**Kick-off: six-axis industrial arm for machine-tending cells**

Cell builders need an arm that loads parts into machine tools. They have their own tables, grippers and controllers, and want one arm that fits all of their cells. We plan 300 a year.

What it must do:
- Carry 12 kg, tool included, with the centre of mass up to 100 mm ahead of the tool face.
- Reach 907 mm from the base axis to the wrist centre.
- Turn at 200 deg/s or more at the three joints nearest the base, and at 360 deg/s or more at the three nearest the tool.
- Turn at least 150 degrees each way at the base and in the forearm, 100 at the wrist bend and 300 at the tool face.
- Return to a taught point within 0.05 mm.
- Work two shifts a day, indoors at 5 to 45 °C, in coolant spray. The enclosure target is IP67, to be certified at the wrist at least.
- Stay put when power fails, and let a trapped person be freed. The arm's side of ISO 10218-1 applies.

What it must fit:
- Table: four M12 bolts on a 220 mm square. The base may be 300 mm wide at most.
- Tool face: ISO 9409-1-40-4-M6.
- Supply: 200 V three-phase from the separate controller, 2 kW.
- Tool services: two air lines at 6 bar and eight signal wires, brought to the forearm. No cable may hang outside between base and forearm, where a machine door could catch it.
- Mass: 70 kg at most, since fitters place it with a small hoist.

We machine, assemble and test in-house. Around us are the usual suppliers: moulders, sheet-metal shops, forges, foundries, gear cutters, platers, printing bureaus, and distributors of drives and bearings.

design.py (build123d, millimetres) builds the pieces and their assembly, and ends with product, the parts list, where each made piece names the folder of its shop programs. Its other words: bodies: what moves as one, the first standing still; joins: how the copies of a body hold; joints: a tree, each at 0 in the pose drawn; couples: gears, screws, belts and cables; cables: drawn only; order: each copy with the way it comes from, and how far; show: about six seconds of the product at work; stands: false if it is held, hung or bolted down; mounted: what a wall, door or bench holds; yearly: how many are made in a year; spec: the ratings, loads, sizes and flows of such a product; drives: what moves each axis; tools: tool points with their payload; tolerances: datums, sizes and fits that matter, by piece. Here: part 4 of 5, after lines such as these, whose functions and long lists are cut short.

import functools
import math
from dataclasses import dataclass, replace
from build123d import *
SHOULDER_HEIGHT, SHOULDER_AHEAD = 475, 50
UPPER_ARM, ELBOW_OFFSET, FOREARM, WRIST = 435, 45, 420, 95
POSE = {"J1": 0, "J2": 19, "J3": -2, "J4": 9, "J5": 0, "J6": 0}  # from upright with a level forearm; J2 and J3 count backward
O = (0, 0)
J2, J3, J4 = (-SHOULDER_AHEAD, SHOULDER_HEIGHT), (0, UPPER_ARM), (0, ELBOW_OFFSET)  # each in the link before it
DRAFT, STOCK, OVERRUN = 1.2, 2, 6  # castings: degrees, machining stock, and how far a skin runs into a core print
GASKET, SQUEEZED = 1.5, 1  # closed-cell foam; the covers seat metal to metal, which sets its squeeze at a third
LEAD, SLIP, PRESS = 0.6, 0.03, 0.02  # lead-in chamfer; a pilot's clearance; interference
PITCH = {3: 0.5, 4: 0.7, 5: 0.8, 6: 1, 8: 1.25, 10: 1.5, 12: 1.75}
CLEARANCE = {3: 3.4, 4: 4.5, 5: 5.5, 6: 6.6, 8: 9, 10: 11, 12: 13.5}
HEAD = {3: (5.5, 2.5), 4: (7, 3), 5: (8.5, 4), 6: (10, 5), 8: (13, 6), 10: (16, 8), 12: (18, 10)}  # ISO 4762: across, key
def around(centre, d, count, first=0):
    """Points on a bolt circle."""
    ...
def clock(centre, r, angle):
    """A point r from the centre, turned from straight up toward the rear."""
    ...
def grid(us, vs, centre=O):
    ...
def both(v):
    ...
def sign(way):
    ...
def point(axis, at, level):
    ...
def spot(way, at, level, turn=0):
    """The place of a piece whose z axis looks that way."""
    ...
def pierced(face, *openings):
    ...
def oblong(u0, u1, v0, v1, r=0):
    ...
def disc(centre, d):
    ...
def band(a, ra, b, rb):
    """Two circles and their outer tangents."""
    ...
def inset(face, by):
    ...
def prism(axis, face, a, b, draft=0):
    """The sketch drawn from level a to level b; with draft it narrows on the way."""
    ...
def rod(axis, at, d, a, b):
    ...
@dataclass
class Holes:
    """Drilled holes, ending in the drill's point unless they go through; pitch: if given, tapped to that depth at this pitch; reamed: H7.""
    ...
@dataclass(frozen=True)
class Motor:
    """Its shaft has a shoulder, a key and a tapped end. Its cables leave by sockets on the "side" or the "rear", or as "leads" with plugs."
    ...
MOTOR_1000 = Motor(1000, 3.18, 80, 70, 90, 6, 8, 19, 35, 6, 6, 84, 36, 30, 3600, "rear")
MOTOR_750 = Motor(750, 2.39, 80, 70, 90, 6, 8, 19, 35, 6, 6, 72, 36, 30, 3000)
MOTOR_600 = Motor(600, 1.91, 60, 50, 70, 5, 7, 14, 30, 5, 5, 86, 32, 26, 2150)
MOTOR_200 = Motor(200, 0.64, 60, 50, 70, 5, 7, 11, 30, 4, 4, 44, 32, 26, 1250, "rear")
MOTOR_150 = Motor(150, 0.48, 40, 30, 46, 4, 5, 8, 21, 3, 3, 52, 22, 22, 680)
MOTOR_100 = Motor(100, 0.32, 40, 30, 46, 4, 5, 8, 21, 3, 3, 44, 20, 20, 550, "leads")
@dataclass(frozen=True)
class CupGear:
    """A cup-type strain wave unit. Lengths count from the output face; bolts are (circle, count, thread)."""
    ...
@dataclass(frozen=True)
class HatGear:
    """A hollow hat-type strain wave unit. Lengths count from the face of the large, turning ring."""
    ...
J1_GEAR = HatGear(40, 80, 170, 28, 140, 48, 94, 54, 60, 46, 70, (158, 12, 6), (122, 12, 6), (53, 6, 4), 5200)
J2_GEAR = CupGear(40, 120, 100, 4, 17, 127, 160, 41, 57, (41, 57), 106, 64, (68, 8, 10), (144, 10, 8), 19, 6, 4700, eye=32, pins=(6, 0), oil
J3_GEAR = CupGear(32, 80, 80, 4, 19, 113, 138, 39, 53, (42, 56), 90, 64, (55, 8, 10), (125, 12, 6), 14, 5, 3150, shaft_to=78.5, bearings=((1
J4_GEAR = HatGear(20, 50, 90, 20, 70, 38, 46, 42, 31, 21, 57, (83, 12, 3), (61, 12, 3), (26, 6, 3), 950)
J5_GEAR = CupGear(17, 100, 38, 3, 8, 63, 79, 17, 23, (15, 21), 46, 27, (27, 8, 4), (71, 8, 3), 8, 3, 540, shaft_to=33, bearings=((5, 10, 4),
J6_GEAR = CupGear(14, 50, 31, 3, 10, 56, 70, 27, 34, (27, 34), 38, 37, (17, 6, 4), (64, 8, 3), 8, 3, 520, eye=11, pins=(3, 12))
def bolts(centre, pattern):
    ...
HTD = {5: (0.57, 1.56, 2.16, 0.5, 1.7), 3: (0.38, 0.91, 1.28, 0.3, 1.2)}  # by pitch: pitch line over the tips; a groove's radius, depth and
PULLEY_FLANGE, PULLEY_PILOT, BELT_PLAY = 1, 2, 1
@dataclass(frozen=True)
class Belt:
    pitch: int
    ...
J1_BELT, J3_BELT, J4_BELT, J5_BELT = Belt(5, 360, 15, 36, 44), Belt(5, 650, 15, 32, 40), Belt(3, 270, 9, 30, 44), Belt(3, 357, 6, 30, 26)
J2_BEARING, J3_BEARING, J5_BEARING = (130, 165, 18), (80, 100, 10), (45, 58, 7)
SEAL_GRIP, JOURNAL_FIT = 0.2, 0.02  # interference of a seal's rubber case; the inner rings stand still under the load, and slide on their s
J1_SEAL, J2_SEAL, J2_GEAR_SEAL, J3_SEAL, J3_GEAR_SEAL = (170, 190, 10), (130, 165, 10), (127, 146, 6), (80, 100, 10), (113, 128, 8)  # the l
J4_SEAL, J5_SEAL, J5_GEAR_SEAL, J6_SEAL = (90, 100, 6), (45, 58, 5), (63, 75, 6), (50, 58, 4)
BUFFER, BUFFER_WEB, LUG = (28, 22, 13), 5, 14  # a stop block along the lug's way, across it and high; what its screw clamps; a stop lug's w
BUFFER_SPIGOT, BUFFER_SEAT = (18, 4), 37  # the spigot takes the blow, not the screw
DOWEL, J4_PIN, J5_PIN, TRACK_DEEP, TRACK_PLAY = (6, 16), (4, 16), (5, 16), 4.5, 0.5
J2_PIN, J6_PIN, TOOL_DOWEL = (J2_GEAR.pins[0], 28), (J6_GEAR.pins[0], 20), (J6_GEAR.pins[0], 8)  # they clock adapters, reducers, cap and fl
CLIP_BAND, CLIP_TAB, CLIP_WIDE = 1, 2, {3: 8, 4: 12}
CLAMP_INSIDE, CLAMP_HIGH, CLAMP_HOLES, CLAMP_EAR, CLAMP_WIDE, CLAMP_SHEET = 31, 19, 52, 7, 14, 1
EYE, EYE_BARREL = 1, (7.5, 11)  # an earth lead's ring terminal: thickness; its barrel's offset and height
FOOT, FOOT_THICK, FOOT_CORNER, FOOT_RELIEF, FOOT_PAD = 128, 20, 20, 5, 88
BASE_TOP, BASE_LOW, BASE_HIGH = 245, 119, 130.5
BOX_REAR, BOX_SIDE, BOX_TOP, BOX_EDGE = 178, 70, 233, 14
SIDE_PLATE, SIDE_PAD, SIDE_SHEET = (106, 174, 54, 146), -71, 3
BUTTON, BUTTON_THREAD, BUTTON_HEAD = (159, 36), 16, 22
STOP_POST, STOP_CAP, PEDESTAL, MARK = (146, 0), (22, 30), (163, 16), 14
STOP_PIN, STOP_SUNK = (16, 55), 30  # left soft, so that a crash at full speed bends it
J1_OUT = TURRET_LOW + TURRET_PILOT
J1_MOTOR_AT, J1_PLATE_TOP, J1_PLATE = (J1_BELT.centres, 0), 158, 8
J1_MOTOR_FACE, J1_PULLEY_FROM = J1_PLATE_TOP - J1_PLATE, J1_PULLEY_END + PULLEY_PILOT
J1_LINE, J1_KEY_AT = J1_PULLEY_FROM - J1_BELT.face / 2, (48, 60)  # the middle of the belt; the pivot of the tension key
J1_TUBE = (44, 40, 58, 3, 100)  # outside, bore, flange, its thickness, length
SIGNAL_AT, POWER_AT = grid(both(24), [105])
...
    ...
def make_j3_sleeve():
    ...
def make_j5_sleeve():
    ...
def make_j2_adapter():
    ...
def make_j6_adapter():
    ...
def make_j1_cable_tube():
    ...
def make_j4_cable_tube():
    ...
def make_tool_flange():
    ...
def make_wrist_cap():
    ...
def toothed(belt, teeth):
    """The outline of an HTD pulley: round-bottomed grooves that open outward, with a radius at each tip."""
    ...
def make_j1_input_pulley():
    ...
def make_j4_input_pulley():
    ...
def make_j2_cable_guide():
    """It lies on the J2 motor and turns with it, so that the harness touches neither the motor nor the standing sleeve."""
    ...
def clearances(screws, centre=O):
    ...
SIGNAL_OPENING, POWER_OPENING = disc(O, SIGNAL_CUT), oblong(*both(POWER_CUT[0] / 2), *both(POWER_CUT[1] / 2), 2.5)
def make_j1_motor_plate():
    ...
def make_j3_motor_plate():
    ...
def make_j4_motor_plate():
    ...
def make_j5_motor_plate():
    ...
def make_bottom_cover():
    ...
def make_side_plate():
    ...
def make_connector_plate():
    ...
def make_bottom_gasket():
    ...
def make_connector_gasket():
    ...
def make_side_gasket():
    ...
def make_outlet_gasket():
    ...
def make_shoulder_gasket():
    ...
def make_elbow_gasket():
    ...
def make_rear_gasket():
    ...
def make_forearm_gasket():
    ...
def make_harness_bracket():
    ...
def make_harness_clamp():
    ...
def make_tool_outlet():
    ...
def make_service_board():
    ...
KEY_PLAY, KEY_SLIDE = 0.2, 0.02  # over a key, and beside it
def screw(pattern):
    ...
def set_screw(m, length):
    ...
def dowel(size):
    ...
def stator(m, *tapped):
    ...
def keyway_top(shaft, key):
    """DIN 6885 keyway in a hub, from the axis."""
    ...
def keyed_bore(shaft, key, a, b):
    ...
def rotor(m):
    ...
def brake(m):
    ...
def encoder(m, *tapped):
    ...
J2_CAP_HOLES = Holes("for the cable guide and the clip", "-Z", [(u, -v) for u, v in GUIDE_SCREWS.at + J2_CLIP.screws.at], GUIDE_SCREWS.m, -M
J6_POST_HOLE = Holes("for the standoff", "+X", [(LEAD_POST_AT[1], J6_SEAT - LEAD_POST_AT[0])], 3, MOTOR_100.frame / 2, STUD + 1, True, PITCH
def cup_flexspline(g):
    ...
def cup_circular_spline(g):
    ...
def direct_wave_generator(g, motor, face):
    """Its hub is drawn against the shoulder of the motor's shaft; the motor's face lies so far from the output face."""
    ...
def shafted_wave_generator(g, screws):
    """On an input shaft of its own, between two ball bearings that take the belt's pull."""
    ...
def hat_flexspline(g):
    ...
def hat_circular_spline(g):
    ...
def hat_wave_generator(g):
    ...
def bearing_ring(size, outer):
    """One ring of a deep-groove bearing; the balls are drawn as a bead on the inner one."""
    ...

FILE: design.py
def lip_seal(size):
    """Its closed face, which looks outward, is at the top."""
    lip, outside, width = size[0] / 2 - SLIP, (size[1] + SEAL_GRIP) / 2, size[2]
    wall = min(2, (outside - lip) / 3)
    return _ring([(lip, 0.3 * width), (lip + 0.5 * wall, 0.15 * width), (lip + 1.2 * wall, 0.15 * width), (lip + 1.2 * wall, width - wall), (outside - wall, width - wall), (outside - wall, 0), (outside - 0.3, 0), (outside, 0.6), (outside, width), (lip + 0.3, width), (lip + 0.3, 0.45 * width), (lip, 0.4 * width)])


def toothed_belt(b):
    """Round the input pulley at the origin and the motor pulley on x."""  # no teeth
    large, small, back = b.tip(b.driven) / 2, b.tip(b.driver) / 2, HTD[b.pitch][4]
    with BuildPart() as belt:
        extrude(pierced(band(O, large + back, (b.centres, 0), small + back), band(O, large, (b.centres, 0), small)), b.width / 2, both=True)
    return belt.part


@dataclass(frozen=True)
class MotorPulley:
    """A catalogue HTD pulley with a hub and two flanges. It stands on the shaft's shoulder at z = 0, and a set screw in its hub bears on the key."""
    belt: Belt
    motor: Motor
    hub: int
    line: float  # the middle of the belt, from the motor's face

    @property
    def track(self):
        return tuple(self.line - self.motor.shoulder + side for side in both((self.belt.width + BELT_PLAY) / 2))

    @property
    def set_screw(self):
        return (4, 6) if self.belt.pitch == 5 else (3, 4)

    @property
    def hole(self):
        m = self.set_screw[0]
        return Holes("for the set screw", "+X", [(0, self.track[0] - PULLEY_FLANGE - 3.5)], m, self.hub / 2, self.hub / 2 - keyway_top(self.motor.shaft, self.motor.key), True, PITCH[m])

    @property
    def set_screw_place(self):
        return spot("+X", self.hole.at[0], keyway_top(self.motor.shaft, self.motor.key) - KEY_PLAY + self.set_screw[1])


def motor_pulley(p):
    (low, high), rim = p.track, p.belt.tip(p.belt.driver) + p.belt.pitch
    with BuildPart() as pulley:
        extrude(disc(O, p.hub), low)
        add(prism("Z", toothed(p.belt, p.belt.driver), low, high))
        add([rod("Z", O, rim, low - PULLEY_FLANGE, low), rod("Z", O, rim, high, high + PULLEY_FLANGE)])
        add([*keyed_bore(p.motor.shaft, p.motor.key, 0, high + PULLEY_FLANGE), *p.hole.solids()], mode=Mode.SUBTRACT)
    return pulley.part


def input_pulley(belt, g, screws, line):
    """A catalogue HTD pulley without flanges, counterbored for the screw that draws it against the shaft's shoulder at z = 0."""
    top, seat = line + belt.face / 2, g.shaft_to - g.length
    with BuildPart() as pulley:
        extrude(toothed(belt, belt.driven), top, (0, 0, 1))
        add([*keyed_bore(g.shaft, g.key, 0, top), rod("Z", O, screws.washer[0] + 0.6, seat, top)], mode=Mode.SUBTRACT)
    return pulley.part


def buffer():
    (long, wide, high), (spigot, deep) = BUFFER, BUFFER_SPIGOT
    with BuildPart() as block:
        add(prism("Z", oblong(*both(long / 2), *both(wide / 2), 2.5), deep, deep + high))
        fillet(block.faces().sort_by(Axis.Z)[-1].edges(), 1.5)
        extrude(disc(O, spigot - SLIP), deep)
        Hole(CLEARANCE[J2_STOP.m] / 2)
        add(rod("Z", O, HEAD[J2_STOP.m][0] + 0.6, deep + BUFFER_WEB, deep + high), mode=Mode.SUBTRACT)
    return block.part


def stop_cap():
    bore, floor = (STOP_PIN[0] - SEAL_GRIP) / 2, STOP_PIN[1] - STOP_SUNK
    return _ring([(bore, 0), (STOP_CAP[0] / 2, 0), (STOP_CAP[0] / 2, STOP_CAP[1], 1.5), (0, STOP_CAP[1]), (0, floor), (bore, floor)])


def p_clip(clip):
    m, loop = clip.screws.m, (clip.loop.X, clip.loop.Z)
    with BuildPart() as strap:
        with BuildSketch(Plane.XZ):
            add([oblong(-m - 1, loop[0], 0, CLIP_TAB), disc((loop[0], loop[1] + 0.1), clip.d + 2 * CLIP_BAND)])
            add(disc(loop, clip.d), mode=Mode.SUBTRACT)
        extrude(amount=CLIP_WIDE[m] / 2, both=True)
        Hole(CLEARANCE[m] / 2)
    return strap.part


def lead_plug():
    """Both halves, latched; the fixed one has a tab for its screw."""
    long, wide, high = LEAD_PLUG
    with BuildPart() as plug:
        add(prism("X", oblong(LEAD_PLUG_TAB - wide / 2, LEAD_PLUG_TAB + wide / 2, 0, high, 1.5), *both(long / 2)))
        extrude(pierced(band(O, 4, (0, LEAD_PLUG_TAB - 1), 4), disc(O, CLEARANCE[PLUG_SCREWS.m])), CLIP_TAB)
    return plug.part


def _fitting(thread, length, flats, nut, top, bore=0):
    """A male thread under z = 0, a hexagon on it, and a turned top."""
    with BuildPart() as fitting:
        with BuildSketch():
            RegularPolygon(flats / 2, 6, major_radius=False)
        extrude(amount=nut)
        revolve(section([(0, -length), (thread / 2, -length), (thread / 2, nut), *top, (0, top[-1][1])]), Axis.Z)
        if bore:
            Hole(bore / 2)
    return fitting.part


def capped_nipple():
    thread, flats, high = PLUG
    return _fitting(thread, NIPPLE_THREAD, flats, 4, [(4, high - 7), (5.5, high - 6), (5.5, high - 1), (4.5, high)])


def air_fitting():
    return _fitting(AIR_THREAD, FITTING_THREAD, 12, 6, [(AIR_THREAD / 2, 8), (3.5, 8), (3.5, 9), (5, 9), (5, 10.5)], AIR_TUBE)


def tool_socket():
    thread = OUTLET[2] - SQUEEZED
    with BuildPart() as socket:
        add(_fitting(TOOL_THREAD, thread, 15, 3, [(7, 4), (7, 10), (6.5, 10.5)]))
        add(rod("Z", O, TOOL_PLUG[0], -thread, -thread - TOOL_PLUG[1]))
    return socket.part


def standoff(length):
    with BuildPart() as post:
        with BuildSketch():
            RegularPolygon(2.5, 6, major_radius=False)
        extrude(amount=length)
        add(rod("Z", O, 3, -STUD, 0))
        add(rod("Z", O, 3, length - STUD - 1, length), mode=Mode.SUBTRACT)
    return post.part


def release_button():
    """Its cap lies under its rim, so that a knock doesn't let the brakes go."""
    r, head = BUTTON_THREAD / 2, BUTTON_HEAD / 2
    return _ring([(0, -BUTTON_DEEP), (r - 1.5, -BUTTON_DEEP), (r - 1.5, -8), (r, -8), (r, 0), (head, 0), (head, 4, 1.5), (4.5, 4), (4.5, 2), (4, 2), (4, 3, 0.5), (0, 3)])


def _socket(flange, screws, centre, opening, shell, insert, proud, pins):
    """A sealed panel socket: its flange seats on the plate at z = 0, with an O-ring in a groove round the opening that its insert goes through."""
    (wide, long, thick), (groove, deep) = flange, CORD_GROOVE
    with BuildPart() as socket:
        extrude(pierced(oblong(*both(wide / 2), *both(long / 2), 4), *clearances(screws, centre)), thick)
        extrude(shell, proud)
        extrude(insert, -SOCKET_DEEP)
        add(prism("Z", pierced(inset(opening, -CORD_OFF - groove / 2), inset(opening, groove / 2 - CORD_OFF)), 0, deep), mode=Mode.SUBTRACT)
        add(prism("Z", inset(shell, 2.5), proud - 9, proud), mode=Mode.SUBTRACT)
        add([rod("Z", p, 2.5, proud - 9, proud - 2) for p in pins])
    return socket.part


def power_socket():  # without its locking lever
    insert = oblong(*both(POWER_CUT[0] / 2 - 0.5), *both(POWER_CUT[1] / 2 - 0.5), 3)
    return _socket(POWER_FLANGE, POWER_SCREWS, POWER_AT, POWER_OPENING, inset(insert, -4), insert, POWER_PROUD, grid((-9, 0, 9), range(-24, 25, 8)))


def signal_socket():
    return _socket(SIGNAL_FLANGE, SIGNAL_SCREWS, SIGNAL_AT, SIGNAL_OPENING, disc(O, SIGNAL_CUT + 2), disc(O, SIGNAL_CUT - 1), SIGNAL_PROUD, [O, *around(O, 10, 6), *around(O, 20, 12)])


def signal_ring():
    """The signal socket's O-ring; the flange squeezes it by 23%."""
    with BuildPart() as ring:
        Torus(SIGNAL_CUT / 2 + CORD_OFF, CORD / 2)
    return ring.part


def power_ring():
    """The power socket's O-ring, as it lies in its oblong groove; the flange squeezes it by 23%."""
    middle = inset(POWER_OPENING, -CORD_OFF).outer_wire()
    with BuildPart() as ring:
        with BuildSketch(Plane(middle @ 0, z_dir=middle % 0)):
            Circle(CORD / 2)
        sweep(path=middle)
    return ring.part


def earth_washer():
    r, high = EARTH_WASHER[0] / 2, EARTH_WASHER[1]
    return _ring([(CLEARANCE[5] / 2, 0), (r, 0), (r, high, 0.8), (CLEARANCE[5] / 2, high)])


def ring_terminal():
    barrel = (EYE_BARREL[0], 0)
    with BuildPart() as terminal:
        extrude(pierced(band(O, 4, barrel, 2.6), disc(O, 4.3)), EYE)
        extrude(disc(barrel, 4.4), EYE_BARREL[1])
    return terminal.part


def battery_holder():
    wide, long, floor = CRADLE
    with BuildPart() as holder:
        with BuildSketch():
            RectangleRounded(wide, long, 2)
        extrude(amount=floor + CELL[0] - 2)
        add(prism("Z", oblong(-wide, wide, (PRESS - CELL[1]) / 2, (CELL[1] - PRESS) / 2), floor, floor + CELL[0]), mode=Mode.SUBTRACT)
        for u in both(CELLS_APART / 2):
            axis = (u, floor + CELL[0] / 2)
            clip = pierced(disc(axis, CELL[0] + 2), disc(axis, CELL[0] + 0.04)) & oblong(-wide, wide, 0, axis[1] + 2.5)
            extrude(Plane.XZ * clip, 5, both=True)
    return holder.part


def cell():
    r = CELL[0] / 2
    return _ring([(0, 0), (r, 0, 0.5), (r, CELL[1] - 1, 0.5), (2.5, CELL[1] - 1), (2.5, CELL[1]), (0, CELL[1])])


# ================================================================ assembly
BASE = Location()
TURRET = BASE * Rot(0, 0, POSE["J1"])
ARM = TURRET * Location(point("Y", J2, 0), (0, POSE["J2"], 0))
ELBOW = ARM * Location(point("Y", J3, 0), (0, POSE["J3"], 0))
FORE = ELBOW * Location(point("X", J4, -FOREARM), (POSE["J4"], 0, 0))
HAND = FORE * Rot(0, POSE["J5"], 0)
TOOL = HAND * Rot(POSE["J6"], 0, 0)
FRAMES = {"base": BASE, "shoulder": TURRET, "upper arm": ARM, "elbow": ELBOW, "forearm": FORE, "wrist": HAND, "flange": TOOL}

J1_GEAR_AT, J1_DRIVE = spot("-Z", O, J1_OUT), BASE * spot("+Z", J1_MOTOR_AT, J1_MOTOR_FACE)
J2_GEAR_AT, J2_DRIVE = ARM * spot("-Y", O, J2_OUT), ARM * spot("+Y", O, J2_MOTOR_FACE)
J3_GEAR_AT, J3_DRIVE = ARM * spot("+Y", J3, J3_OUT), ARM * spot("+Y", J3_MOTOR_AT, FORK_OUT)
J4_GEAR_AT, J4_DRIVE = ELBOW * spot("+X", J4, J4_OUT), ELBOW * spot("-X", J4_MOTOR_AT, J4_MOTOR_FACE)
J5_GEAR_AT, J5_DRIVE = FORE * spot("+Y", O, J5_OUT), FORE * spot("+Y", J5_MOTOR_AT, J5_PLATE_SEAT)
J6_GEAR_AT, J6_DRIVE = HAND * spot("+X", O, J6_OUT), HAND * spot("-X", O, J6_SEAT)
J1_CASE_AT, J3_CASE_AT, J4_CASE_AT, J6_CASE_AT = (place * Rot(0, 0, turn) for place, turn in ((J1_DRIVE, 90), (J3_DRIVE, 90), (J4_DRIVE, -90), (J6_DRIVE, 180)))  # motors, sockets toward their cables
PULLEYS = {
    "J1": MotorPulley(J1_BELT, MOTOR_750, 38, J1_LINE - J1_MOTOR_FACE),
    "J3": MotorPulley(J3_BELT, MOTOR_600, 32, J3_LINE - FORK_OUT),
    "J4": MotorPulley(J4_BELT, MOTOR_200, 24, J4_MOTOR_FACE - J4_LINE),
    "J5": MotorPulley(J5_BELT, MOTOR_150, 20, J5_LINE - J5_PLATE_SEAT),
}
DRIVES_AT = {"J1": J1_DRIVE, "J2": J2_DRIVE, "J3": J3_DRIVE, "J4": J4_DRIVE, "J5": J5_DRIVE, "J6": J6_DRIVE}
BITE = (GASKET - SQUEEZED) / 2
BASE_EYE, SHOULDER_EYE = BASE * spot("-Z", BASE_EARTH.at[0], BASE_EARTH.joint), TURRET * spot("-Y", SHOULDER_EARTH.at[0], SHOULDER_EARTH.joint)


def on_shoulder(joint):
    return DRIVES_AT[joint] * Pos(0, 0, PULLEYS[joint].motor.shoulder)


def pulley_screw(joint):
    return on_shoulder(joint) * PULLEYS[joint].set_screw_place * set_screw(*PULLEYS[joint].set_screw)


if __name__ == "__main__":
    shoulder_gasket, elbow_gasket, forearm_gasket = make_shoulder_gasket(), make_elbow_gasket(), make_forearm_gasket()
    clamp, pin, pad, nipple, air, eye = make_harness_clamp(), dowel(DOWEL), buffer(), capped_nipple(), air_fitting(), ring_terminal()
    assembly = Compound(children=[
        BASE * make_base(),  # Base-1
        spot("+Z", O, BASE_TOP - J1_SEAL[2]) * lip_seal(J1_SEAL),  # J1 seal-1
        J1_GEAR_AT * hat_circular_spline(J1_GEAR),  # J1 circular spline-1
        TURRET * J1_GEAR_AT * hat_flexspline(J1_GEAR),  # J1 flexspline-1
        J1_GEAR_AT * hat_wave_generator(J1_GEAR),  # J1 wave generator-1
        TURRET * spot("-Z", O, J1_OUT + J1_TUBE[3]) * make_j1_cable_tube(),  # J1 cable tube-1
        spot("-Z", O, J1_PULLEY_FROM) * make_j1_input_pulley(),  # J1 input pulley-1
        on_shoulder("J1") * motor_pulley(PULLEYS["J1"]),  # J1 motor pulley-1
        pulley_screw("J1"),  # J1 motor set screw, thread lock-1
        spot("+Z", O, J1_LINE) * toothed_belt(J1_BELT),  # J1 belt-1
        J1_DRIVE * make_j1_motor_plate(),  # J1 motor plate-1
        J1_CASE_AT * stator(MOTOR_750),  # J1 stator-1
        J1_DRIVE * rotor(MOTOR_750),  # J1 rotor-1
        J1_CASE_AT * brake(MOTOR_750),  # J1 brake-1
        J1_CASE_AT * encoder(MOTOR_750),  # J1 encoder-1
        spot("+Z", STOP_POST, BASE_TOP - STOP_SUNK) * dowel(STOP_PIN),  # J1 stop pin-1
        spot("+Z", STOP_POST, BASE_TOP) * stop_cap(),  # J1 stop buffer-1
        spot("+Z", O, BRACKET_SCREWS.joint) * make_harness_bracket(),  # Harness bracket-1
        spot("+Y", BASE_CLAMP_AT, BASE_CLAMP.joint) * clamp,  # Harness clamp-3
        BASE_EYE * eye,  # Ring terminal-1
        spot("+Z", O, FOOT_RELIEF - BITE) * make_bottom_gasket(),  # Bottom gasket-1
        spot("+Z", O, BOTTOM.seat) * make_bottom_cover(),  # Bottom cover-1
        spot("+X", O, BOX_REAR - SQUEEZED - BITE) * make_connector_gasket(),  # Connector gasket-1
        spot("+X", O, BOX_REAR) * make_connector_plate(),  # Connector plate-1
        spot("+X", SIGNAL_AT, REAR_OUT) * signal_socket(),  # Signal socket-1
        spot("+X", POWER_AT, REAR_OUT) * power_socket(),  # Power socket-1
        spot("+X", SIGNAL_AT, REAR_OUT + CORD_GROOVE[1] / 2) * signal_ring(),  # Signal socket O-ring-1
        spot("+X", POWER_AT, REAR_OUT + CORD_GROOVE[1] / 2) * power_ring(),  # Power socket O-ring-1
        spot("+X", EARTH, REAR_OUT) * earth_washer(),  # Earth washer-1
        *[spot("+X", p, REAR_OUT) * air for p in AIR_IN],  # Air inlet
        *[spot("-X", p, BOX_REAR) * standoff(STANDOFF) for p in BOARD_SCREWS.at],  # Standoff
        spot("-X", BOARD_AT, BOARD_X) * make_service_board(),  # Service board-1
        spot("-Y", O, SIDE_PAD + SQUEEZED + BITE) * make_side_gasket(),  # Side gasket-1
        spot("-Y", O, SIDE_PAD) * make_side_plate(),  # Side plate-1
        spot("+Y", BATTERY, SIDE_PAD) * battery_holder(),  # Battery holder-1
        *[Pos(BATTERY[0] + u, SIDE_PAD + CRADLE[2] + CELL[0] / 2, BATTERY[1] - CELL[1] / 2) * cell() for u in both(CELLS_APART / 2)],  # Backup cell
        spot("-Y", BUTTON, SIDE_PAD) * release_button(),  # Brake release button-1

        TURRET * make_shoulder(),  # Shoulder-1
        TURRET * make_shoulder_support(),  # Shoulder support-1
        *[TURRET * spot("-Y", p, DOWEL[1] / 2 - CHEEK_IN) * pin for p in SHOULDER_DOWELS],  # Shoulder dowel
        TURRET * spot("+Y", J2, -CHEEK_WEB) * make_j2_sleeve(),  # J2 sleeve-1
        TURRET * spot("-Y", J2, J2_BEARING_FLOOR) * bearing_ring(J2_BEARING, False),  # J2 bearing inner ring-1
        TURRET * spot("-Y", J2, CHEEK_IN + 2 + J2_GEAR_SEAL[2]) * lip_seal(J2_GEAR_SEAL),  # J2 reducer seal-1
        TURRET * spot("-Y", J2, J2_OUT) * cup_flexspline(J2_GEAR),  # J2 flexspline-1
        TURRET * spot("-Y", J2_BUFFER_AT, J2_STOP.joint, -J2_BUFFER_ANGLE) * pad,  # Stop buffer-1
        *[TURRET * place * nipple for place in shoulder_plugs()[:-1]],  # Oil plug
        TURRET * front_plug_place() * nipple,  # Test valve-1
        SHOULDER_EYE * eye,  # Ring terminal-2
        TURRET * spot("-Y", SHOULDER_CLAMP_AT, -CHEEK_WEB) * clamp,  # Harness clamp-1
        TURRET * spot("-Y", O, BITE - CHEEK_OUT) * shoulder_gasket,  # Shoulder gasket-1
        TURRET * spot("-Y", O, CHEEK_OUT + SQUEEZED + BITE) * shoulder_gasket,  # Shoulder gasket-2
        TURRET * make_left_shoulder_cover(),  # Left shoulder cover-1
        TURRET * make_right_shoulder_cover(),  # Right shoulder cover-1

        ARM * make_upper_arm(),  # Upper arm-1
        ARM * make_elbow_support(),  # Elbow support-1
        *[ARM * spot("-Y", p, SUPPORT_FACE + DOWEL[1] / 2) * pin for p in ARM_DOWELS],  # Arm dowel
        ARM * drum_plug_place() * Pos(0, 0, -0.5) * set_screw(8, 8),  # Calibration plug-1
        ARM * spot("-Y", O, J2_BEARING_FLOOR) * bearing_ring(J2_BEARING, True),  # J2 bearing outer ring-1
        ARM * spot("-Y", O, J2_SEAL[2] - DRUM_HALF) * lip_seal(J2_SEAL),  # J2 seal-1
        J2_GEAR_AT * cup_circular_spline(J2_GEAR),  # J2 circular spline-1
        J2_GEAR_AT * direct_wave_generator(J2_GEAR, MOTOR_1000, J2_OUT - J2_MOTOR_FACE),  # J2 wave generator-1
        J2_DRIVE * make_j2_adapter(),  # J2 motor adapter-1
        ARM * spot("+Y", J2_GEAR.pin_at, J2_SEAT - (J2_PIN[1] - J2_ADAPTER) / 2) * dowel(J2_PIN),  # J2 drive pin-1
        J2_DRIVE * stator(MOTOR_1000),  # J2 stator-1
        J2_DRIVE * rotor(MOTOR_1000),  # J2 rotor-1
        J2_DRIVE * brake(MOTOR_1000),  # J2 brake-1
        J2_DRIVE * encoder(MOTOR_1000, J2_CAP_HOLES),  # J2 encoder-1
        ARM * make_j2_cable_guide(),  # J2 cable guide-1
        ARM * J2_CLIP.place * p_clip(J2_CLIP),  # J2 clip-1
        J3_GEAR_AT * cup_circular_spline(J3_GEAR),  # J3 circular spline-1
        J3_GEAR_AT * shafted_wave_generator(J3_GEAR, J3_END),  # J3 wave generator-1
        ARM * spot("+Y", J3, J3_PULLEY_FROM) * input_pulley(J3_BELT, J3_GEAR, J3_END, J3_LINE - J3_PULLEY_FROM),  # J3 input pulley-1
        on_shoulder("J3") * motor_pulley(PULLEYS["J3"]),  # J3 motor pulley-1
        pulley_screw("J3"),  # J3 motor set screw, thread lock-1
        ARM * spot("-Y", J3, J3_LINE, OVAL_TURN + 180) * toothed_belt(J3_BELT),  # J3 belt-1
        J3_DRIVE * make_j3_motor_plate(),  # J3 motor plate-1
        J3_CASE_AT * stator(MOTOR_600),  # J3 stator-1
        J3_DRIVE * rotor(MOTOR_600),  # J3 rotor-1
        J3_CASE_AT * brake(MOTOR_600),  # J3 brake-1
        J3_CASE_AT * encoder(MOTOR_600),  # J3 encoder-1
        ARM * spot("+Y", J3, -FORK_WEB) * make_j3_sleeve(),  # J3 sleeve-1
        ARM * spot("-Y", J3, J3_BEARING_FLOOR) * bearing_ring(J3_BEARING, False),  # J3 bearing inner ring-1
        ARM * spot("-Y", J3_BUFFER_AT, J3_STOP.joint, -J3_BUFFER_ANGLE) * pad,  # Stop buffer-2
        ARM * spot("-Y", ELBOW_CLAMP_AT, -FORK_WEB) * clamp,  # Harness clamp-2
        ARM * spot("-Y", OVAL_AT, BITE - FORK_OUT, OVAL_TURN) * elbow_gasket,  # Elbow gasket-1
        ARM * spot("+Y", OVAL_AT, FORK_OUT - BITE, -OVAL_TURN) * elbow_gasket,  # Elbow gasket-2
        ARM * spot("-Y", OVAL_AT, -FORK_OUT, OVAL_TURN) * make_elbow_cover(),  # Elbow cover-1
        ARM * spot("+Y", OVAL_AT, FORK_OUT, -OVAL_TURN) * make_elbow_cover(),  # Elbow cover-2

        ELBOW * make_elbow_housing(),  # Elbow housing-1
        ELBOW * spot("+Y", O, J3_OUT) * cup_flexspline(J3_GEAR),  # J3 flexspline-1
        ELBOW * spot("+Y", O, HUB_FACE - J3_GEAR_SEAL[2]) * lip_seal(J3_GEAR_SEAL),  # J3 reducer seal-1
        ELBOW * spot("-Y", O, J3_BEARING_FLOOR) * bearing_ring(J3_BEARING, True),  # J3 bearing outer ring-1
        ELBOW * spot("-Y", O, J3_SEAL[2] - HUB_FACE) * lip_seal(J3_SEAL),  # J3 seal-1
        ELBOW * spot("-X", J4, TUBE_FRONT + J4_SEAL[2]) * lip_seal(J4_SEAL),  # J4 seal-1
        J4_GEAR_AT * hat_circular_spline(J4_GEAR),  # J4 circular spline-1
        J4_GEAR_AT * hat_wave_generator(J4_GEAR),  # J4 wave generator-1
        ELBOW * spot("+X", J4, J4_PULLEY_FROM) * make_j4_input_pulley(),  # J4 input pulley-1
        on_shoulder("J4") * motor_pulley(PULLEYS["J4"]),  # J4 motor pulley-1
        pulley_screw("J4"),  # J4 motor set screw, thread lock-1
        ELBOW * spot("+X", J4, J4_LINE, -90) * toothed_belt(J4_BELT),  # J4 belt-1
        ELBOW * spot("+X", J4_MOTOR_AT, J4_PLATE_FRONT) * make_j4_motor_plate(),  # J4 motor plate-1
        J4_CASE_AT * stator(MOTOR_200),  # J4 stator-1
        J4_DRIVE * rotor(MOTOR_200),  # J4 rotor-1
        J4_CASE_AT * brake(MOTOR_200),  # J4 brake-1
        J4_CASE_AT * encoder(MOTOR_200),  # J4 encoder-1
        ELBOW * ELBOW_CLIP.place * p_clip(ELBOW_CLIP),  # Elbow clip-1
        ELBOW * spot("+X", O, TUBE_REAR - BITE) * make_rear_gasket(),  # Rear gasket-1
        ELBOW * make_rear_cover(),  # Rear cover-1

        FORE * make_forearm(),  # Forearm-1
        FORE * spot("+X", O, J4_RING.joint) * hat_flexspline(J4_GEAR),  # J4 flexspline-1
        FORE * spot("+X", O, J4_TUBE_FROM) * make_j4_cable_tube(),  # J4 cable tube-1
        FORE * spot("+X", (0, -J4_TRACK), J4_PIN_END) * dowel(J4_PIN),  # J4 stop pin-1
        FORE * spot("+Y", (J5_TRACK, 0), J5_SLEEVE_SCREWS.seat) * dowel(J5_PIN),  # J5 stop pin-1
        J5_GEAR_AT * cup_circular_spline(J5_GEAR),  # J5 circular spline-1
        J5_GEAR_AT * shafted_wave_generator(J5_GEAR, J5_END),  # J5 wave generator-1
        FORE * spot("+Y", O, J5_PULLEY_FROM) * input_pulley(J5_BELT, J5_GEAR, J5_END, J5_LINE - J5_PULLEY_FROM),  # J5 input pulley-1
        on_shoulder("J5") * motor_pulley(PULLEYS["J5"]),  # J5 motor pulley-1
        pulley_screw("J5"),  # J5 motor set screw, thread lock-1
        FORE * spot("+Y", O, J5_LINE) * toothed_belt(J5_BELT),  # J5 belt-1
        J5_DRIVE * make_j5_motor_plate(),  # J5 motor plate-1
        J5_DRIVE * stator(MOTOR_150),  # J5 stator-1
        J5_DRIVE * rotor(MOTOR_150),  # J5 rotor-1
        J5_DRIVE * brake(MOTOR_150),  # J5 brake-1
        J5_DRIVE * encoder(MOTOR_150),  # J5 encoder-1
        FORE * spot("+Y", O, -J5_SEAT) * make_j5_sleeve(),  # J5 sleeve-1
        FORE * spot("-Y", O, J5_BEARING_FLOOR) * bearing_ring(J5_BEARING, False),  # J5 bearing inner ring-1
        FORE * FOREARM_CLIP.place * p_clip(FOREARM_CLIP),  # Forearm clip-1
        FORE * COIL_CLIP.place * p_clip(COIL_CLIP),  # Lead clip-1
        FORE * spot("-Y", PLUG_SCREWS.at[0], PLUG_SCREWS.joint) * lead_plug(),  # J6 lead plug-1
        FORE * spot("-Y", PLUG_SCREWS.at[1], PLUG_SCREWS.joint, 180) * lead_plug(),  # J6 encoder plug-1
        FORE * spot("-Y", O, BITE - FOREARM_SEAM) * forearm_gasket,  # Forearm gasket-1
        FORE * spot("+Y", O, FOREARM_SEAM - BITE) * forearm_gasket,  # Forearm gasket-2

        FORE * make_forearm_cover(),  # Forearm cover-1
        FORE * Rot(180, 0, 0) * make_forearm_cover(),  # Forearm cover-2
        FORE * spot("+Z", OUTLET_AT, OUTLET_Z - BITE) * make_outlet_gasket(),  # Outlet gasket-1
        FORE * spot("+Z", OUTLET_AT, OUTLET_Z) * make_tool_outlet(),  # Tool outlet-1
        FORE * spot("+Z", OUTLET_AT, OUTLET_Z + OUTLET[2]) * tool_socket(),  # Tool socket-1
        *[FORE * spot("+Z", p, OUTLET_Z) * air for p in AIR_OUT],  # Air outlet

        HAND * make_wrist_housing(),  # Wrist housing-1
        HAND * spot("+Y", O, J5_OUT) * cup_flexspline(J5_GEAR),  # J5 flexspline-1
        HAND * spot("-Y", O, J5_BEARING_FLOOR) * bearing_ring(J5_BEARING, True),  # J5 bearing outer ring-1
        HAND * spot("-Y", O, J5_SEAL[2] - BARREL_HALF) * lip_seal(J5_SEAL),  # J5 seal-1
        HAND * spot("+Y", O, BARREL_HALF - J5_GEAR_SEAL[2]) * lip_seal(J5_GEAR_SEAL),  # J5 reducer seal-1
        J6_GEAR_AT * cup_circular_spline(J6_GEAR),  # J6 circular spline-1
        J6_GEAR_AT * direct_wave_generator(J6_GEAR, MOTOR_100, J6_SEAT - J6_OUT),  # J6 wave generator-1
        J6_DRIVE * make_j6_adapter(),  # J6 motor adapter-1
        HAND * spot("-X", J6_GEAR.pin_at, J6_PIN_END) * dowel(J6_PIN),  # J6 drive pin-1
        J6_CASE_AT * stator(MOTOR_100, J6_POST_HOLE),  # J6 stator-1
        J6_DRIVE * rotor(MOTOR_100),  # J6 rotor-1
        J6_CASE_AT * brake(MOTOR_100),  # J6 brake-1
        J6_CASE_AT * encoder(MOTOR_100),  # J6 encoder-1
        HAND * spot("-Y", LEAD_POST_AT, LEAD_POST_END + LEAD_POST) * standoff(LEAD_POST),  # Lead standoff-1
        HAND * WRIST_CLIP.place * p_clip(WRIST_CLIP),  # Lead clip-2
        HAND * spot("-X", O, J6_OUT + J6_GEAR.flange_from) * make_wrist_cap(),  # Wrist cap-1
        HAND * spot("-X", O, CAP_FRONT + J6_SEAL[2]) * lip_seal(J6_SEAL),  # J6 seal-1
        TOOL * spot("+X", O, J6_OUT) * cup_flexspline(J6_GEAR),  # J6 flexspline-1
        TOOL * spot("-X", O, J6_OUT, 180) * make_tool_flange(),  # Tool flange-1
        TOOL * spot("+X", (J6_GEAR.pins[1], 0), J6_OUT - TOOL_DOWEL[1] / 2) * dowel(TOOL_DOWEL),  # Flange dowel-1

        *[place * screw(J1_CASE) for place in J1_CASE.places(BASE)],  # J1 case screw, thread lock
        *[place * screw(J1_MOTOR) for place in J1_MOTOR.places(BASE)],  # J1 motor screw, thread lock
        *[place * screw(J1_SLIDE) for place in J1_SLIDE.places(BASE)],  # J1 plate screw, thread lock
        *[place * screw(BOTTOM) for place in BOTTOM.places(BASE)],  # Bottom cover screw, thread lock
        *[place * screw(REAR) for place in REAR.places(BASE)],  # Rear plate screw, thread lock
        *[place * screw(SIDE) for place in SIDE.places(BASE)],  # Side plate screw
        *[place * screw(POWER_SCREWS) for place in POWER_SCREWS.places(BASE)],  # Power socket screw, thread lock
        *[place * screw(SIGNAL_SCREWS) for place in SIGNAL_SCREWS.places(BASE)],  # Signal socket screw, thread lock
        *[place * screw(EARTH_SCREW) for place in EARTH_SCREW.places(BASE)],  # Earth screw
        *[place * screw(BASE_EARTH) for place in BASE_EARTH.places(BASE)],  # Base earth screw
        *[place * screw(BRACKET_SCREWS) for place in BRACKET_SCREWS.places(BASE)],  # Harness bracket screw, thread lock
        *[place * screw(BASE_CLAMP) for place in BASE_CLAMP.places(BASE)],  # Base clamp screw, thread lock
        *[place * screw(BOARD_SCREWS) for place in BOARD_SCREWS.places(BASE)],  # Board screw
        *[place * screw(J1_RING) for place in J1_RING.places(TURRET)],  # J1 output screw, thread lock
        *[place * screw(SUPPORT_FOOT) for place in SUPPORT_FOOT.places(TURRET)],  # Shoulder support corner screw, thread lock
        *[place * screw(SUPPORT_WEB) for place in SUPPORT_WEB.places(TURRET)],  # Shoulder support screw, thread lock
        *[place * screw(J2_OUTPUT) for place in J2_OUTPUT.places(TURRET)],  # J2 output screw, thread lock
        *[place * screw(J2_SLEEVE_SCREWS) for place in J2_SLEEVE_SCREWS.places(TURRET)],  # J2 sleeve screw, thread lock
        *[place * screw(J2_STOP) for place in J2_STOP.places(TURRET)],  # J2 buffer screw, thread lock
        *[place * screw(J2_DRAIN) for place in J2_DRAIN.places(TURRET)],  # J2 drain screw, thread lock
        *[place * screw(SHOULDER_CLAMP) for place in SHOULDER_CLAMP.places(TURRET)],  # Shoulder clamp screw, thread lock
        *[place * screw(SHOULDER_EARTH) for place in SHOULDER_EARTH.places(TURRET)],  # Shoulder earth screw
        *[place * screw(LEFT_SHOULDER) for place in LEFT_SHOULDER.places(TURRET)],  # Left shoulder cover screw, thread lock
        *[place * screw(RIGHT_SHOULDER) for place in RIGHT_SHOULDER.places(TURRET)],  # Right shoulder cover screw, thread lock
        *[place * screw(J2_CASE) for place in J2_CASE.places(ARM)],  # J2 case screw, thread lock
        *[place * screw(J2_MOTOR) for place in J2_MOTOR.places(ARM)],  # J2 motor screw, thread lock
        *[place * screw(GUIDE_SCREWS) for place in GUIDE_SCREWS.places(ARM)],  # Cable guide screw, thread lock
        *[place * screw(J2_CLIP.screws) for place in J2_CLIP.screws.places(ARM)],  # J2 clip screw, thread lock
        *[place * screw(ARM_FOOT) for place in ARM_FOOT.places(ARM)],  # Elbow support screw, thread lock
        *[place * screw(J3_CASE) for place in J3_CASE.places(ARM)],  # J3 case screw, thread lock
        *[place * screw(J3_MOTOR) for place in J3_MOTOR.places(ARM)],  # J3 motor screw, thread lock
        *[place * screw(J3_SLIDE) for place in J3_SLIDE.places(ARM)],  # J3 plate screw, thread lock
        *[place * screw(J3_SLEEVE_SCREWS) for place in J3_SLEEVE_SCREWS.places(ARM)],  # J3 sleeve screw, thread lock
        *[place * screw(J3_STOP) for place in J3_STOP.places(ARM)],  # J3 buffer screw, thread lock
        *[place * screw(ELBOW_CLAMP) for place in ELBOW_CLAMP.places(ARM)],  # Elbow clamp screw, thread lock
        *[place * screw(LEFT_ELBOW) for place in LEFT_ELBOW.places(ARM)],  # Left elbow cover screw, thread lock
        *[place * screw(RIGHT_ELBOW) for place in RIGHT_ELBOW.places(ARM)],  # Right elbow cover screw, thread lock
        *[place * screw(J3_OUTPUT) for place in J3_OUTPUT.places(ELBOW)],  # J3 output screw, thread lock
        *[place * screw(J4_CASE) for place in J4_CASE.places(ELBOW)],  # J4 case screw, thread lock
        *[place * screw(J4_MOTOR) for place in J4_MOTOR.places(ELBOW)],  # J4 motor screw, thread lock
        *[place * screw(J4_SLIDE) for place in J4_SLIDE.places(ELBOW)],  # J4 plate screw, thread lock
        *[place * screw(ELBOW_CLIP.screws) for place in ELBOW_CLIP.screws.places(ELBOW)],  # Elbow clip screw, thread lock
        *[place * screw(ELBOW_REAR) for place in ELBOW_REAR.places(ELBOW)],  # Rear cover screw, thread lock
        *[place * screw(J4_RING) for place in J4_RING.places(FORE)],  # J4 output screw, thread lock
        *[place * screw(J5_CASE) for place in J5_CASE.places(FORE)],  # J5 case screw, thread lock
        *[place * screw(J5_MOTOR) for place in J5_MOTOR.places(FORE)],  # J5 motor screw, thread lock
        *[place * screw(J5_SLIDE) for place in J5_SLIDE.places(FORE)],  # J5 plate screw, thread lock
        *[place * screw(J5_SLEEVE_SCREWS) for place in J5_SLEEVE_SCREWS.places(FORE)],  # J5 sleeve screw, thread lock
        *[place * screw(FOREARM_CLIP.screws) for place in FOREARM_CLIP.screws.places(FORE)],  # Forearm clip screw, thread lock
        *[place * screw(COIL_CLIP.screws) for place in COIL_CLIP.screws.places(FORE)],  # Coil clip screw, thread lock
        *[place * screw(PLUG_SCREWS) for place in PLUG_SCREWS.places(FORE)],  # Lead plug screw, thread lock
        *[place * screw(OUTLET_SCREWS) for place in OUTLET_SCREWS.places(FORE)],  # Tool outlet screw, thread lock
        *[place * screw(LEFT_FOREARM) for place in LEFT_FOREARM.places(FORE)],  # Left forearm cover screw, thread lock
        *[place * screw(RIGHT_FOREARM) for place in RIGHT_FOREARM.places(FORE)],  # Right forearm cover screw, thread lock
        *[place * screw(J5_OUTPUT) for place in J5_OUTPUT.places(HAND)],  # J5 output screw, thread lock
        *[place * screw(J6_CASE) for place in J6_CASE.places(HAND)],  # J6 case screw, thread lock
        *[place * screw(J6_MOTOR) for place in J6_MOTOR.places(HAND)],  # J6 motor screw, thread lock
        *[place * screw(WRIST_CLIP.screws) for place in WRIST_CLIP.screws.places(HAND)],  # Wrist clip screw, thread lock
        *[place * screw(J6_OUTPUT) for place in J6_OUTPUT.places(TOOL)],  # J6 output screw, thread lock
        *[place * screw(J1_HUB) for place in J1_HUB.places(BASE)],  # J1 pulley screw, thread lock
        *[place * screw(J4_HUB) for place in J4_HUB.places(ELBOW)],  # J4 pulley screw, thread lock
        *[place * screw(J2_END) for place in J2_END.places(ARM)],  # J2 shaft screw, thread lock
        *[place * screw(J3_END) for place in J3_END.places(ARM)],  # J3 shaft screw, thread lock
        *[place * screw(J5_END) for place in J5_END.places(FORE)],  # J5 shaft screw, thread lock
        *[place * screw(J6_END) for place in J6_END.places(HAND)],  # J6 shaft screw, thread lock
    ])


# ================================================================ harness
# Fourteen lines rise from the base as one bundle in three rows. A station is a corner of its middle line, with the ways in which columns and rows lie there.
# The bundle is greased where it twists, and wrapped in rubber tape until it fills each clamp; neither is drawn
COLUMN, ROW, BEND = 6.1, 5.3, 3.4  # pitches; bend radius in diameters
POWER_CABLE, WRIST_CABLE, SIGNAL_CABLE, J6_LEAD, LEAD_WIRE = 6, 5, 4.5, 3.5, 3
CROSSING, LOOP_Y, IN_GUIDE, ARM_CROSSING = 312, -137, 48.2, (50, 157)
CLAMPED_SHOULDER, CLAMPED_ARM = -CHEEK_WEB - (CLAMP_HIGH + STOCK) / 2, -FORK_WEB - CLAMP_HIGH / 2
ACROSS, SPREAD, CLOSE = (1, 0, 0), (1.7, 0, 0), WRIST_CABLE / COLUMN + 0.03
COIL, COIL_STEP, DIVE = (31, 1.5), 30, (12, 32, 58, 85)  # the J6 leads' flat spiral: outer radius and turns, degrees from point to point; slopes of their way down the J5 sleeve
TRUNK = [
    ("base", (0, 0, BASE_CLAMP_AT[1] + CLAMP_WIDE), ACROSS, (0, 1, 0)),
    ("shoulder", (0, 0, CROSSING), ACROSS, (0, 1, 1)),
    ("shoulder", (SHOULDER_CLAMP_AT[0] / 2, CLAMPED_SHOULDER - 9, CROSSING), ACROSS, (0, 1, 1)),
    ("shoulder", (SHOULDER_CLAMP_AT[0], CLAMPED_SHOULDER, SHOULDER_CLAMP_AT[1] - 10), ACROSS, (0, 1, 0)),
    ("shoulder", (SHOULDER_CLAMP_AT[0], CLAMPED_SHOULDER, SHOULDER_CLAMP_AT[1] + 13), ACROSS, (0, 1, 0)),
    ("shoulder", (SHOULDER_CLAMP_AT[0] - 22, LOOP_Y, SHOULDER_HEIGHT - IN_GUIDE), ACROSS, (0, 1, 0)),
    ("upper arm", (0, LOOP_Y, IN_GUIDE), SPREAD, (0, 1, -0.55)),
    ("upper arm", (0, -12, IN_GUIDE), SPREAD, (0, 1, -0.55)),
    ("upper arm", (ARM_CROSSING[0], -22, ARM_CROSSING[1]), ACROSS, (0, 1, 1)),
    ("upper arm", (ARM_CROSSING[0], CLAMPED_ARM, ARM_CROSSING[1]), ACROSS, (0, 1, 1)),
    ("upper arm", (ELBOW_CLAMP_AT[0], CLAMPED_ARM, ELBOW_CLAMP_AT[1] - 20), ACROSS, (0, 1, 0)),
    ("upper arm", (ELBOW_CLAMP_AT[0], CLAMPED_ARM, ELBOW_CLAMP_AT[1] + 16), ACROSS, (0, 1, 0)),
    ("upper arm", (0, -FORK_OUT - 14, UPPER_ARM + 8), ACROSS, (0, 1, -1)),
]


def carried(before, across, up, *corners):
    """The stations at these (body, corner) pairs, for a close-packed bundle that is bent round them untwisted; the last corner only shows the way on."""
    points = [before, *((FRAMES[body] * Pos(at)).position for body, at in corners)]
    ways = [(b - a).normalized() for a, b in zip(points, points[1:])]
    sides = [CLOSE * (side - ways[0] * side.dot(ways[0])).normalized() for side in (across, up)]
    for (body, at), coming, going in zip(corners, ways, ways[1:]):
        mitre = (coming + going).normalized()
        on_mitre = [side - coming * (side.dot(mitre) / coming.dot(mitre)) for side in sides]
        yield body, at, *((FRAMES[body].inverse() * Pos(FRAMES[body].position + side)).position for side in on_mitre)
        sides = [side - going * side.dot(going) for side in on_mitre]


TRUNK += carried(
    (ARM * Pos(TRUNK[-1][1])).position, Vector(ARM.x_axis.direction), -Vector(ARM.z_axis.direction),
    ("elbow", (4, -40, 18)), ("elbow", ELBOW_CLIP.along(-31)), ("elbow", ELBOW_CLIP.along(36)), ("elbow", (10, 8, ELBOW_OFFSET + 33)), ("elbow", (-36, 0, ELBOW_OFFSET)),
    ("forearm", (FOREARM_REAR - 22, 0, 0)), ("forearm", FOREARM_CLIP.along(9)), ("forearm", O),
)
PINS, LOWEST, LAYER, SLACK = REAR_OUT - SOCKET_DEEP, 50, 8, 66  # in the base: the contacts, the lowest layer, from one to the next, the reach of the spare loop


def on(body, *xyz):
    return body, (FRAMES[body] * Pos(*xyz)).position


def along(stations, column, row):
    return [on(body, *(Vector(at) + Vector(a) * column * COLUMN + Vector(b) * row * ROW)) for body, at, a, b in stations]


def from_base(start, layer, column, row, stations):
    """From the connector plate past the J1 motor, round a spare loop that lets the plate be drawn out, then along the bundle for so many stations."""
    (_, y, z), level = start, LOWEST + LAYER * layer
    side, lane = (1, MOTOR_750.sockets[0][0] + 7) if y > 0 else (-1, -MOTOR_750.frame / 2 - 7)
    loop = [(PINS - 42, lane), (28, lane), (-SLACK, side * SLACK), (-SLACK, side * 20), (column * COLUMN, row * ROW)]
    return [on("base", *start), on("base", PINS - 14, y, z), *(on("base", *p, level) for p in loop), *along(TRUNK[:stations], column, row)]


def power_pin(k, aside=0):
    return PINS, POWER_AT[0] + aside, POWER_AT[1] - 26 + 7 * k


def signal_pin(k):
    return PINS, SIGNAL_AT[0] + (4 if k % 2 else -4), SIGNAL_AT[1] + 3 * (k - 3.5)


def leaving(pin, straight):
    return on("base", *pin), on("base", PINS - straight, *pin[1:])


def into_eye(body, place):
    return [(body, (place * Pos(EYE_BARREL[0], 0, EYE_BARREL[1] + off)).position) for off in (14, 0)]


def motor_socket(body, case, motor, k, out=0, aside=0, back=0):
    """A point at a motor's power (0) or encoder (1) socket."""
    return body, (case * Pos(Vector(motor.sockets[k]) + Vector(out, aside, -back))).position


def board_plug(name, off=0):
    u, v = BOARD_PLUGS[name]
    return on("base", BOARD_X - BOARD[2] - PLUG_HIGH - off, BOARD_AT[0] + u, BOARD_AT[1] - v)


def cable(d, finish, *corners):
    """Straight runs between the corners, and a bend at each."""
    listed = lambda body, p, way: [body, [round(v, 2) for v in p], [round(v, 3) for v in way]]
    ways = [(b - a).normalized() for (_, a), (_, b) in zip(corners, corners[1:])]
    through = [listed(*corners[0], ways[0])]
    for (body, p), before, after in zip(corners[1:], ways, ways[1:]):
        reach = BEND * d * math.tan(math.radians(before.get_angle(after)) / 2)
        through += [listed(body, p - before * reach, before), listed(body, p + after * reach, after)] if reach > 0.5 else [listed(body, p, after)]
    return {"d": d, "finish": finish, "through": [*through, listed(*corners[-1], ways[-1])]}


def lead_plug_end(k, x):
    """A point in line with a J6 plug, so far behind its middle."""
    return on("forearm", LEAD_PLUGS_AT[0] + x, -FOREARM_SEAM - LEAD_PLUG[2] / 2, LEAD_PLUGS_AT[1] + both(LEAD_PLUG[1] / 2 + 0.5)[k])


def j6_lead(k):
    """From its plug through the clip on the forearm, round a flat spiral that takes up J5 as a clock spring does, through the clip on the wrist and down the sleeve to the motor."""
    side, front, steps = both(J6_LEAD / 2)[k], -LEAD_PLUG[0] / 2, round(360 * COIL[1] / COIL_STEP) + 1
    start, end, under = COIL_CLIP.along(), WRIST_CLIP.along(), Vector(0, -side, 0)
    corners = [lead_plug_end(k, front), lead_plug_end(k, front - 5), *(on("forearm", *COIL_CLIP.along(by) + under) for by in both(7))]
    for n in range(steps + 1):
        r = max(COIL[0] + (-end.Z - COIL[0]) * n / (steps - 1), -end.Z) / math.cos(math.radians(COIL_STEP / 2))
        x, z = clock(O, r, COIL_STEP * (0.5 - n))
        corners.append(on("forearm" if n < steps / 2 else "wrist", x, start.Y + (end.Y - start.Y) * n / steps - side, z))
    at = Vector(x, end.Y, z)
    for n, slopes in enumerate(zip(DIVE, DIVE[1:]), 1):
        heading, (down, tilt) = Vector(1, 0, 0).rotate(Axis.Y, -COIL_STEP * n), (math.radians(a) for a in (slopes[0], sum(slopes) / 2))
        at += 7.5 * (heading * math.cos(down) + Vector(0, math.sin(down), 0))
        corners.append(on("wrist", *at + under * math.cos(tilt) + heading * side * math.sin(tilt)))
    return [*corners, motor_socket("wrist", J6_CASE_AT, MOTOR_100, k)]


def harness():
    power, signal, air, earth = "orange rubber", "green rubber", "blue plastic", "yellow rubber"
    j1 = lambda k, aside: motor_socket("base", J1_CASE_AT, MOTOR_750, k, -4, -aside)
    j2 = lambda k, z: [on("upper arm", -16, LOOP_Y, IN_GUIDE + 6), on("upper arm", 55, LOOP_Y + 10, IN_GUIDE + 2), *(on("upper arm", *J2_CLIP.along(by) + Vector(0, 0, z)) for by in (-29, 9)), *(motor_socket("upper arm", J2_DRIVE, MOTOR_1000, k, out) for out in (7, 0))]
    j3 = lambda k: [motor_socket("upper arm", J3_CASE_AT, MOTOR_600, k, out) for out in (46, 0)]
    j4 = lambda k: [on("elbow", 56, 38, ELBOW_OFFSET + 10), *(motor_socket("elbow", J4_CASE_AT, MOTOR_200, k, out) for out in (40, 0))]
    j5 = lambda k: [motor_socket("forearm", J5_DRIVE, MOTOR_150, k, out) for out in (24, 0)]
    j6 = lambda k: [lead_plug_end(k, LEAD_PLUG[0] / 2 + out) for out in (60, 0)]
    last, inlet = len(TRUNK), lambda k: (REAR_OUT - FITTING_THREAD, *AIR_IN[k])
    return [
        cable(POWER_CABLE, power, *leaving(power_pin(5), 14), on("base", PINS - 42, 57, 130), on("base", 24, 57, 130), j1(0, -56), j1(0, -11)),
        cable(SIGNAL_CABLE, signal, *leaving(signal_pin(0), 22), on("base", PINS - 22, -12, 24), on("base", PINS - 22, 46, 24), j1(1, 24), j1(1, 11)),
        cable(POWER_CABLE, power, *from_base(power_pin(0), 0, 2, 0, 6), *j2(0, 2.3)),
        cable(SIGNAL_CABLE, signal, *from_base(signal_pin(1), 1, 1.5, -1, 6), *j2(1, -3)),
        cable(POWER_CABLE, power, *from_base(power_pin(1), 1, 1.5, 1, 8), *j3(0)),
        cable(SIGNAL_CABLE, signal, *from_base(signal_pin(2), 2, -1.5, 1, 8), *j3(1)),
        cable(WRIST_CABLE, power, *from_base(power_pin(2), 2, -2, 0, 13), *along(TRUNK[13:16], -1.5, 1), *j4(0)),
        cable(SIGNAL_CABLE, signal, *from_base(signal_pin(3), 3, -1.5, -1, 13), *along(TRUNK[13:16], -1.5, -1), *j4(1)),
        cable(WRIST_CABLE, power, *from_base(power_pin(3), 3, 0.5, 1, last), *j5(0)),
        cable(SIGNAL_CABLE, signal, *from_base(signal_pin(4), 4, -0.5, 1, last), *j5(1)),
        cable(WRIST_CABLE, power, *from_base(power_pin(4), 4, -1, 0, last), *j6(0)),
        cable(SIGNAL_CABLE, signal, *from_base(signal_pin(5), 5, 0, 0, last), *j6(1)),
        cable(J6_LEAD, power, *j6_lead(0)),
        cable(J6_LEAD, signal, *j6_lead(1)),
        cable(SIGNAL_CABLE, "black rubber", *from_base(signal_pin(6), 6, 1, 0, last), on("forearm", *OUTLET_AT, 18), on("forearm", *OUTLET_AT, OUTLET_Z + SQUEEZED - TOOL_PLUG[1])),
        *(cable(AIR_TUBE, air, *from_base(inlet(k), -1, column, -1, last), on("forearm", *AIR_OUT[k], 4), on("forearm", *AIR_OUT[k], OUTLET_Z - FITTING_THREAD)) for k, column in enumerate(both(0.5))),
        cable(SIGNAL_CABLE, "grey rubber", *leaving(power_pin(7), 22), board_plug("brakes", 22), board_plug("brakes")),
        cable(LEAD_WIRE, "grey rubber", *leaving(signal_pin(7), 16), board_plug("encoders", 16), board_plug("encoders")),
        cable(LEAD_WIRE, "red rubber", on("base", BATTERY[0], SIDE_PAD + 14, BATTERY[1] + CRADLE[1] / 2), on("base", BATTERY[0], -48, 146), on("base", BATTERY[0] - 4, -50, 203), on("base", BATTERY[0] - 10, 10, 203), board_plug("cells", 30), board_plug("cells")),
        cable(LEAD_WIRE, "black rubber", on("base", BUTTON[0], SIDE_PAD + BUTTON_DEEP, BUTTON[1]), on("base", BUTTON[0] - 10, 0, BUTTON[1]), board_plug("button", 14), board_plug("button")),
        cable(LEAD_WIRE, earth, *leaving(power_pin(6, 10), 14), on("base", PINS - 42, 57, 112), on("base", 80, 57, 112), on("base", 34, 78, 112), *into_eye("base", BASE_EYE)),
        cable(LEAD_WIRE, earth, *from_base(power_pin(6), 6, -2.2, -1, 3), *into_eye("shoulder", SHOULDER_EYE)),
    ]


# ================================================================ product
WHITE, DARK, SEAL, BRIGHT = "#f2f0ee paint", "blackened steel", "#d6d4d0 rubber", "stainless steel"
CASTINGS = ["Base", "Shoulder", "Shoulder support", "Left shoulder cover", "Right shoulder cover", "Upper arm", "Elbow support", "Elbow cover", "Elbow housing", "Rear cover", "Forearm", "Forearm cover", "Wrist housing"]
MOTORS = {"J1": MOTOR_750, "J2": MOTOR_1000, "J3": MOTOR_600, "J4": MOTOR_200, "J5": MOTOR_150, "J6": MOTOR_100}
GEARS = {"J1": J1_GEAR, "J2": J2_GEAR, "J3": J3_GEAR, "J4": J4_GEAR, "J5": J5_GEAR, "J6": J6_GEAR}
BELTS = {"J1": J1_BELT, "J3": J3_BELT, "J4": J4_BELT, "J5": J5_BELT}
BEARINGS = {"J2": ("6826", J2_BEARING, 750), "J3": ("6816", J3_BEARING, 150), "J5": ("6809", J5_BEARING, 40)}
SEALS = {"J1 seal": J1_SEAL, "J2 seal": J2_SEAL, "J2 reducer seal": J2_GEAR_SEAL, "J3 seal": J3_SEAL, "J3 reducer seal": J3_GEAR_SEAL, "J4 seal": J4_SEAL, "J5 seal": J5_SEAL, "J5 reducer seal": J5_GEAR_SEAL, "J6 seal": J6_SEAL}
SPEEDS = {"J1": 267, "J2": 223, "J3": 315, "J4": 400, "J5": 400, "J6": 600}  # degrees a second
EFFICIENCY, OVERLOAD = {CupGear: 0.73, HatGear: 0.55, Belt: 0.97}, 3  # a motor gives three times its torque for a moment
BEARS = {"J1": (268, 675), "J2": (382, 802), "J3": (153, 395), "J4": (33, 56), "J5": (27, 37), "J6": (9, 23)}  # N m steady and peak that the reducer or its belt bears
AXES = {"J1": ("base", "shoulder", "+Z"), "J2": ("shoulder", "upper arm", "+Y"), "J3": ("upper arm", "elbow", "+Y"), "J4": ("elbow", "forearm", "+X"), "J5": ("forearm", "wrist", "+Y"), "J6": ("wrist", "flange", "+X")}
CARRIER = {joint: fixed for joint, (fixed, _, _) in AXES.items()} | {"J2": "upper arm"}  # the link that holds a joint's motor and reducer case

SCREWED = {
    "base": [J1_CASE, J1_MOTOR, J1_SLIDE, BOTTOM, REAR, SIDE, POWER_SCREWS, SIGNAL_SCREWS, EARTH_SCREW, BASE_EARTH, BRACKET_SCREWS, BASE_CLAMP, BOARD_SCREWS],
    "shoulder": [J1_RING, SUPPORT_FOOT, SUPPORT_WEB, J2_OUTPUT, J2_SLEEVE_SCREWS, J2_STOP, J2_DRAIN, SHOULDER_CLAMP, SHOULDER_EARTH, LEFT_SHOULDER, RIGHT_SHOULDER],
    "upper arm": [J2_CASE, J2_MOTOR, GUIDE_SCREWS, J2_CLIP.screws, ARM_FOOT, J3_CASE, J3_MOTOR, J3_SLIDE, J3_SLEEVE_SCREWS, J3_STOP, ELBOW_CLAMP, LEFT_ELBOW, RIGHT_ELBOW],
    "elbow": [J3_OUTPUT, J4_CASE, J4_MOTOR, J4_SLIDE, ELBOW_CLIP.screws, ELBOW_REAR],
    "forearm": [J4_RING, J5_CASE, J5_MOTOR, J5_SLIDE, J5_SLEEVE_SCREWS, FOREARM_CLIP.screws, COIL_CLIP.screws, PLUG_SCREWS, OUTLET_SCREWS, LEFT_FOREARM, RIGHT_FOREARM],
    "wrist": [J5_OUTPUT, J6_CASE, J6_MOTOR, WRIST_CLIP.screws],
    "flange": [J6_OUTPUT],
    "J1 input": [J1_HUB],
    "J2 rotor": [J2_END],
    "J3 input": [J3_END],
    "J4 input": [J4_HUB],
    "J5 input": [J5_END],
    "J6 rotor": [J6_END],
}
CLIPS = {"J2 clip": J2_CLIP, "Elbow clip": ELBOW_CLIP, "Forearm clip": FOREARM_CLIP, "Lead clip": COIL_CLIP}
PINS_IN = {"J1 stop pin": (STOP_PIN, "Base"), "J2 drive pin": (J2_PIN, "J2 motor adapter"), "J6 drive pin": (J6_PIN, "J6 motor adapter"), "Flange dowel": (TOOL_DOWEL, "Tool flange")}
BRIGHT_SCREWS = [LEFT_FOREARM, RIGHT_FOREARM, OUTLET_SCREWS, J6_CASE, SIDE, BOTTOM, EARTH_SCREW, BASE_EARTH, SHOULDER_EARTH]


def made(names, material, finish):
    return {name: {"folder": name.lower().replace(" ", "_"), "material": material, "finish": finish} for name in names}


def bought(name, material, finish, grams, **more):
    return {"bought": name, "material": material, "finish": finish, "grams": round(grams), **more}


def threads(pattern, top, bottom):
    return [{"male": False, "d": pattern[2], "pitch": PITCH[pattern[2]], "from": [u, v, top], "to": [u, v, bottom]} for u, v in bolts(O, pattern)]


def male(d, pitch, length):
    return {"male": True, "d": d, "pitch": pitch, "from": [0, 0, 0], "to": [0, 0, -length]}


def tapped(holes):
    inward = holes.top - holes.depth * sign(holes.way)
    return [{"male": False, "d": holes.d, "pitch": holes.pitch, "from": list(point(holes.way[1], p, holes.top)), "to": list(point(holes.way[1], p, inward))} for p in holes.at]
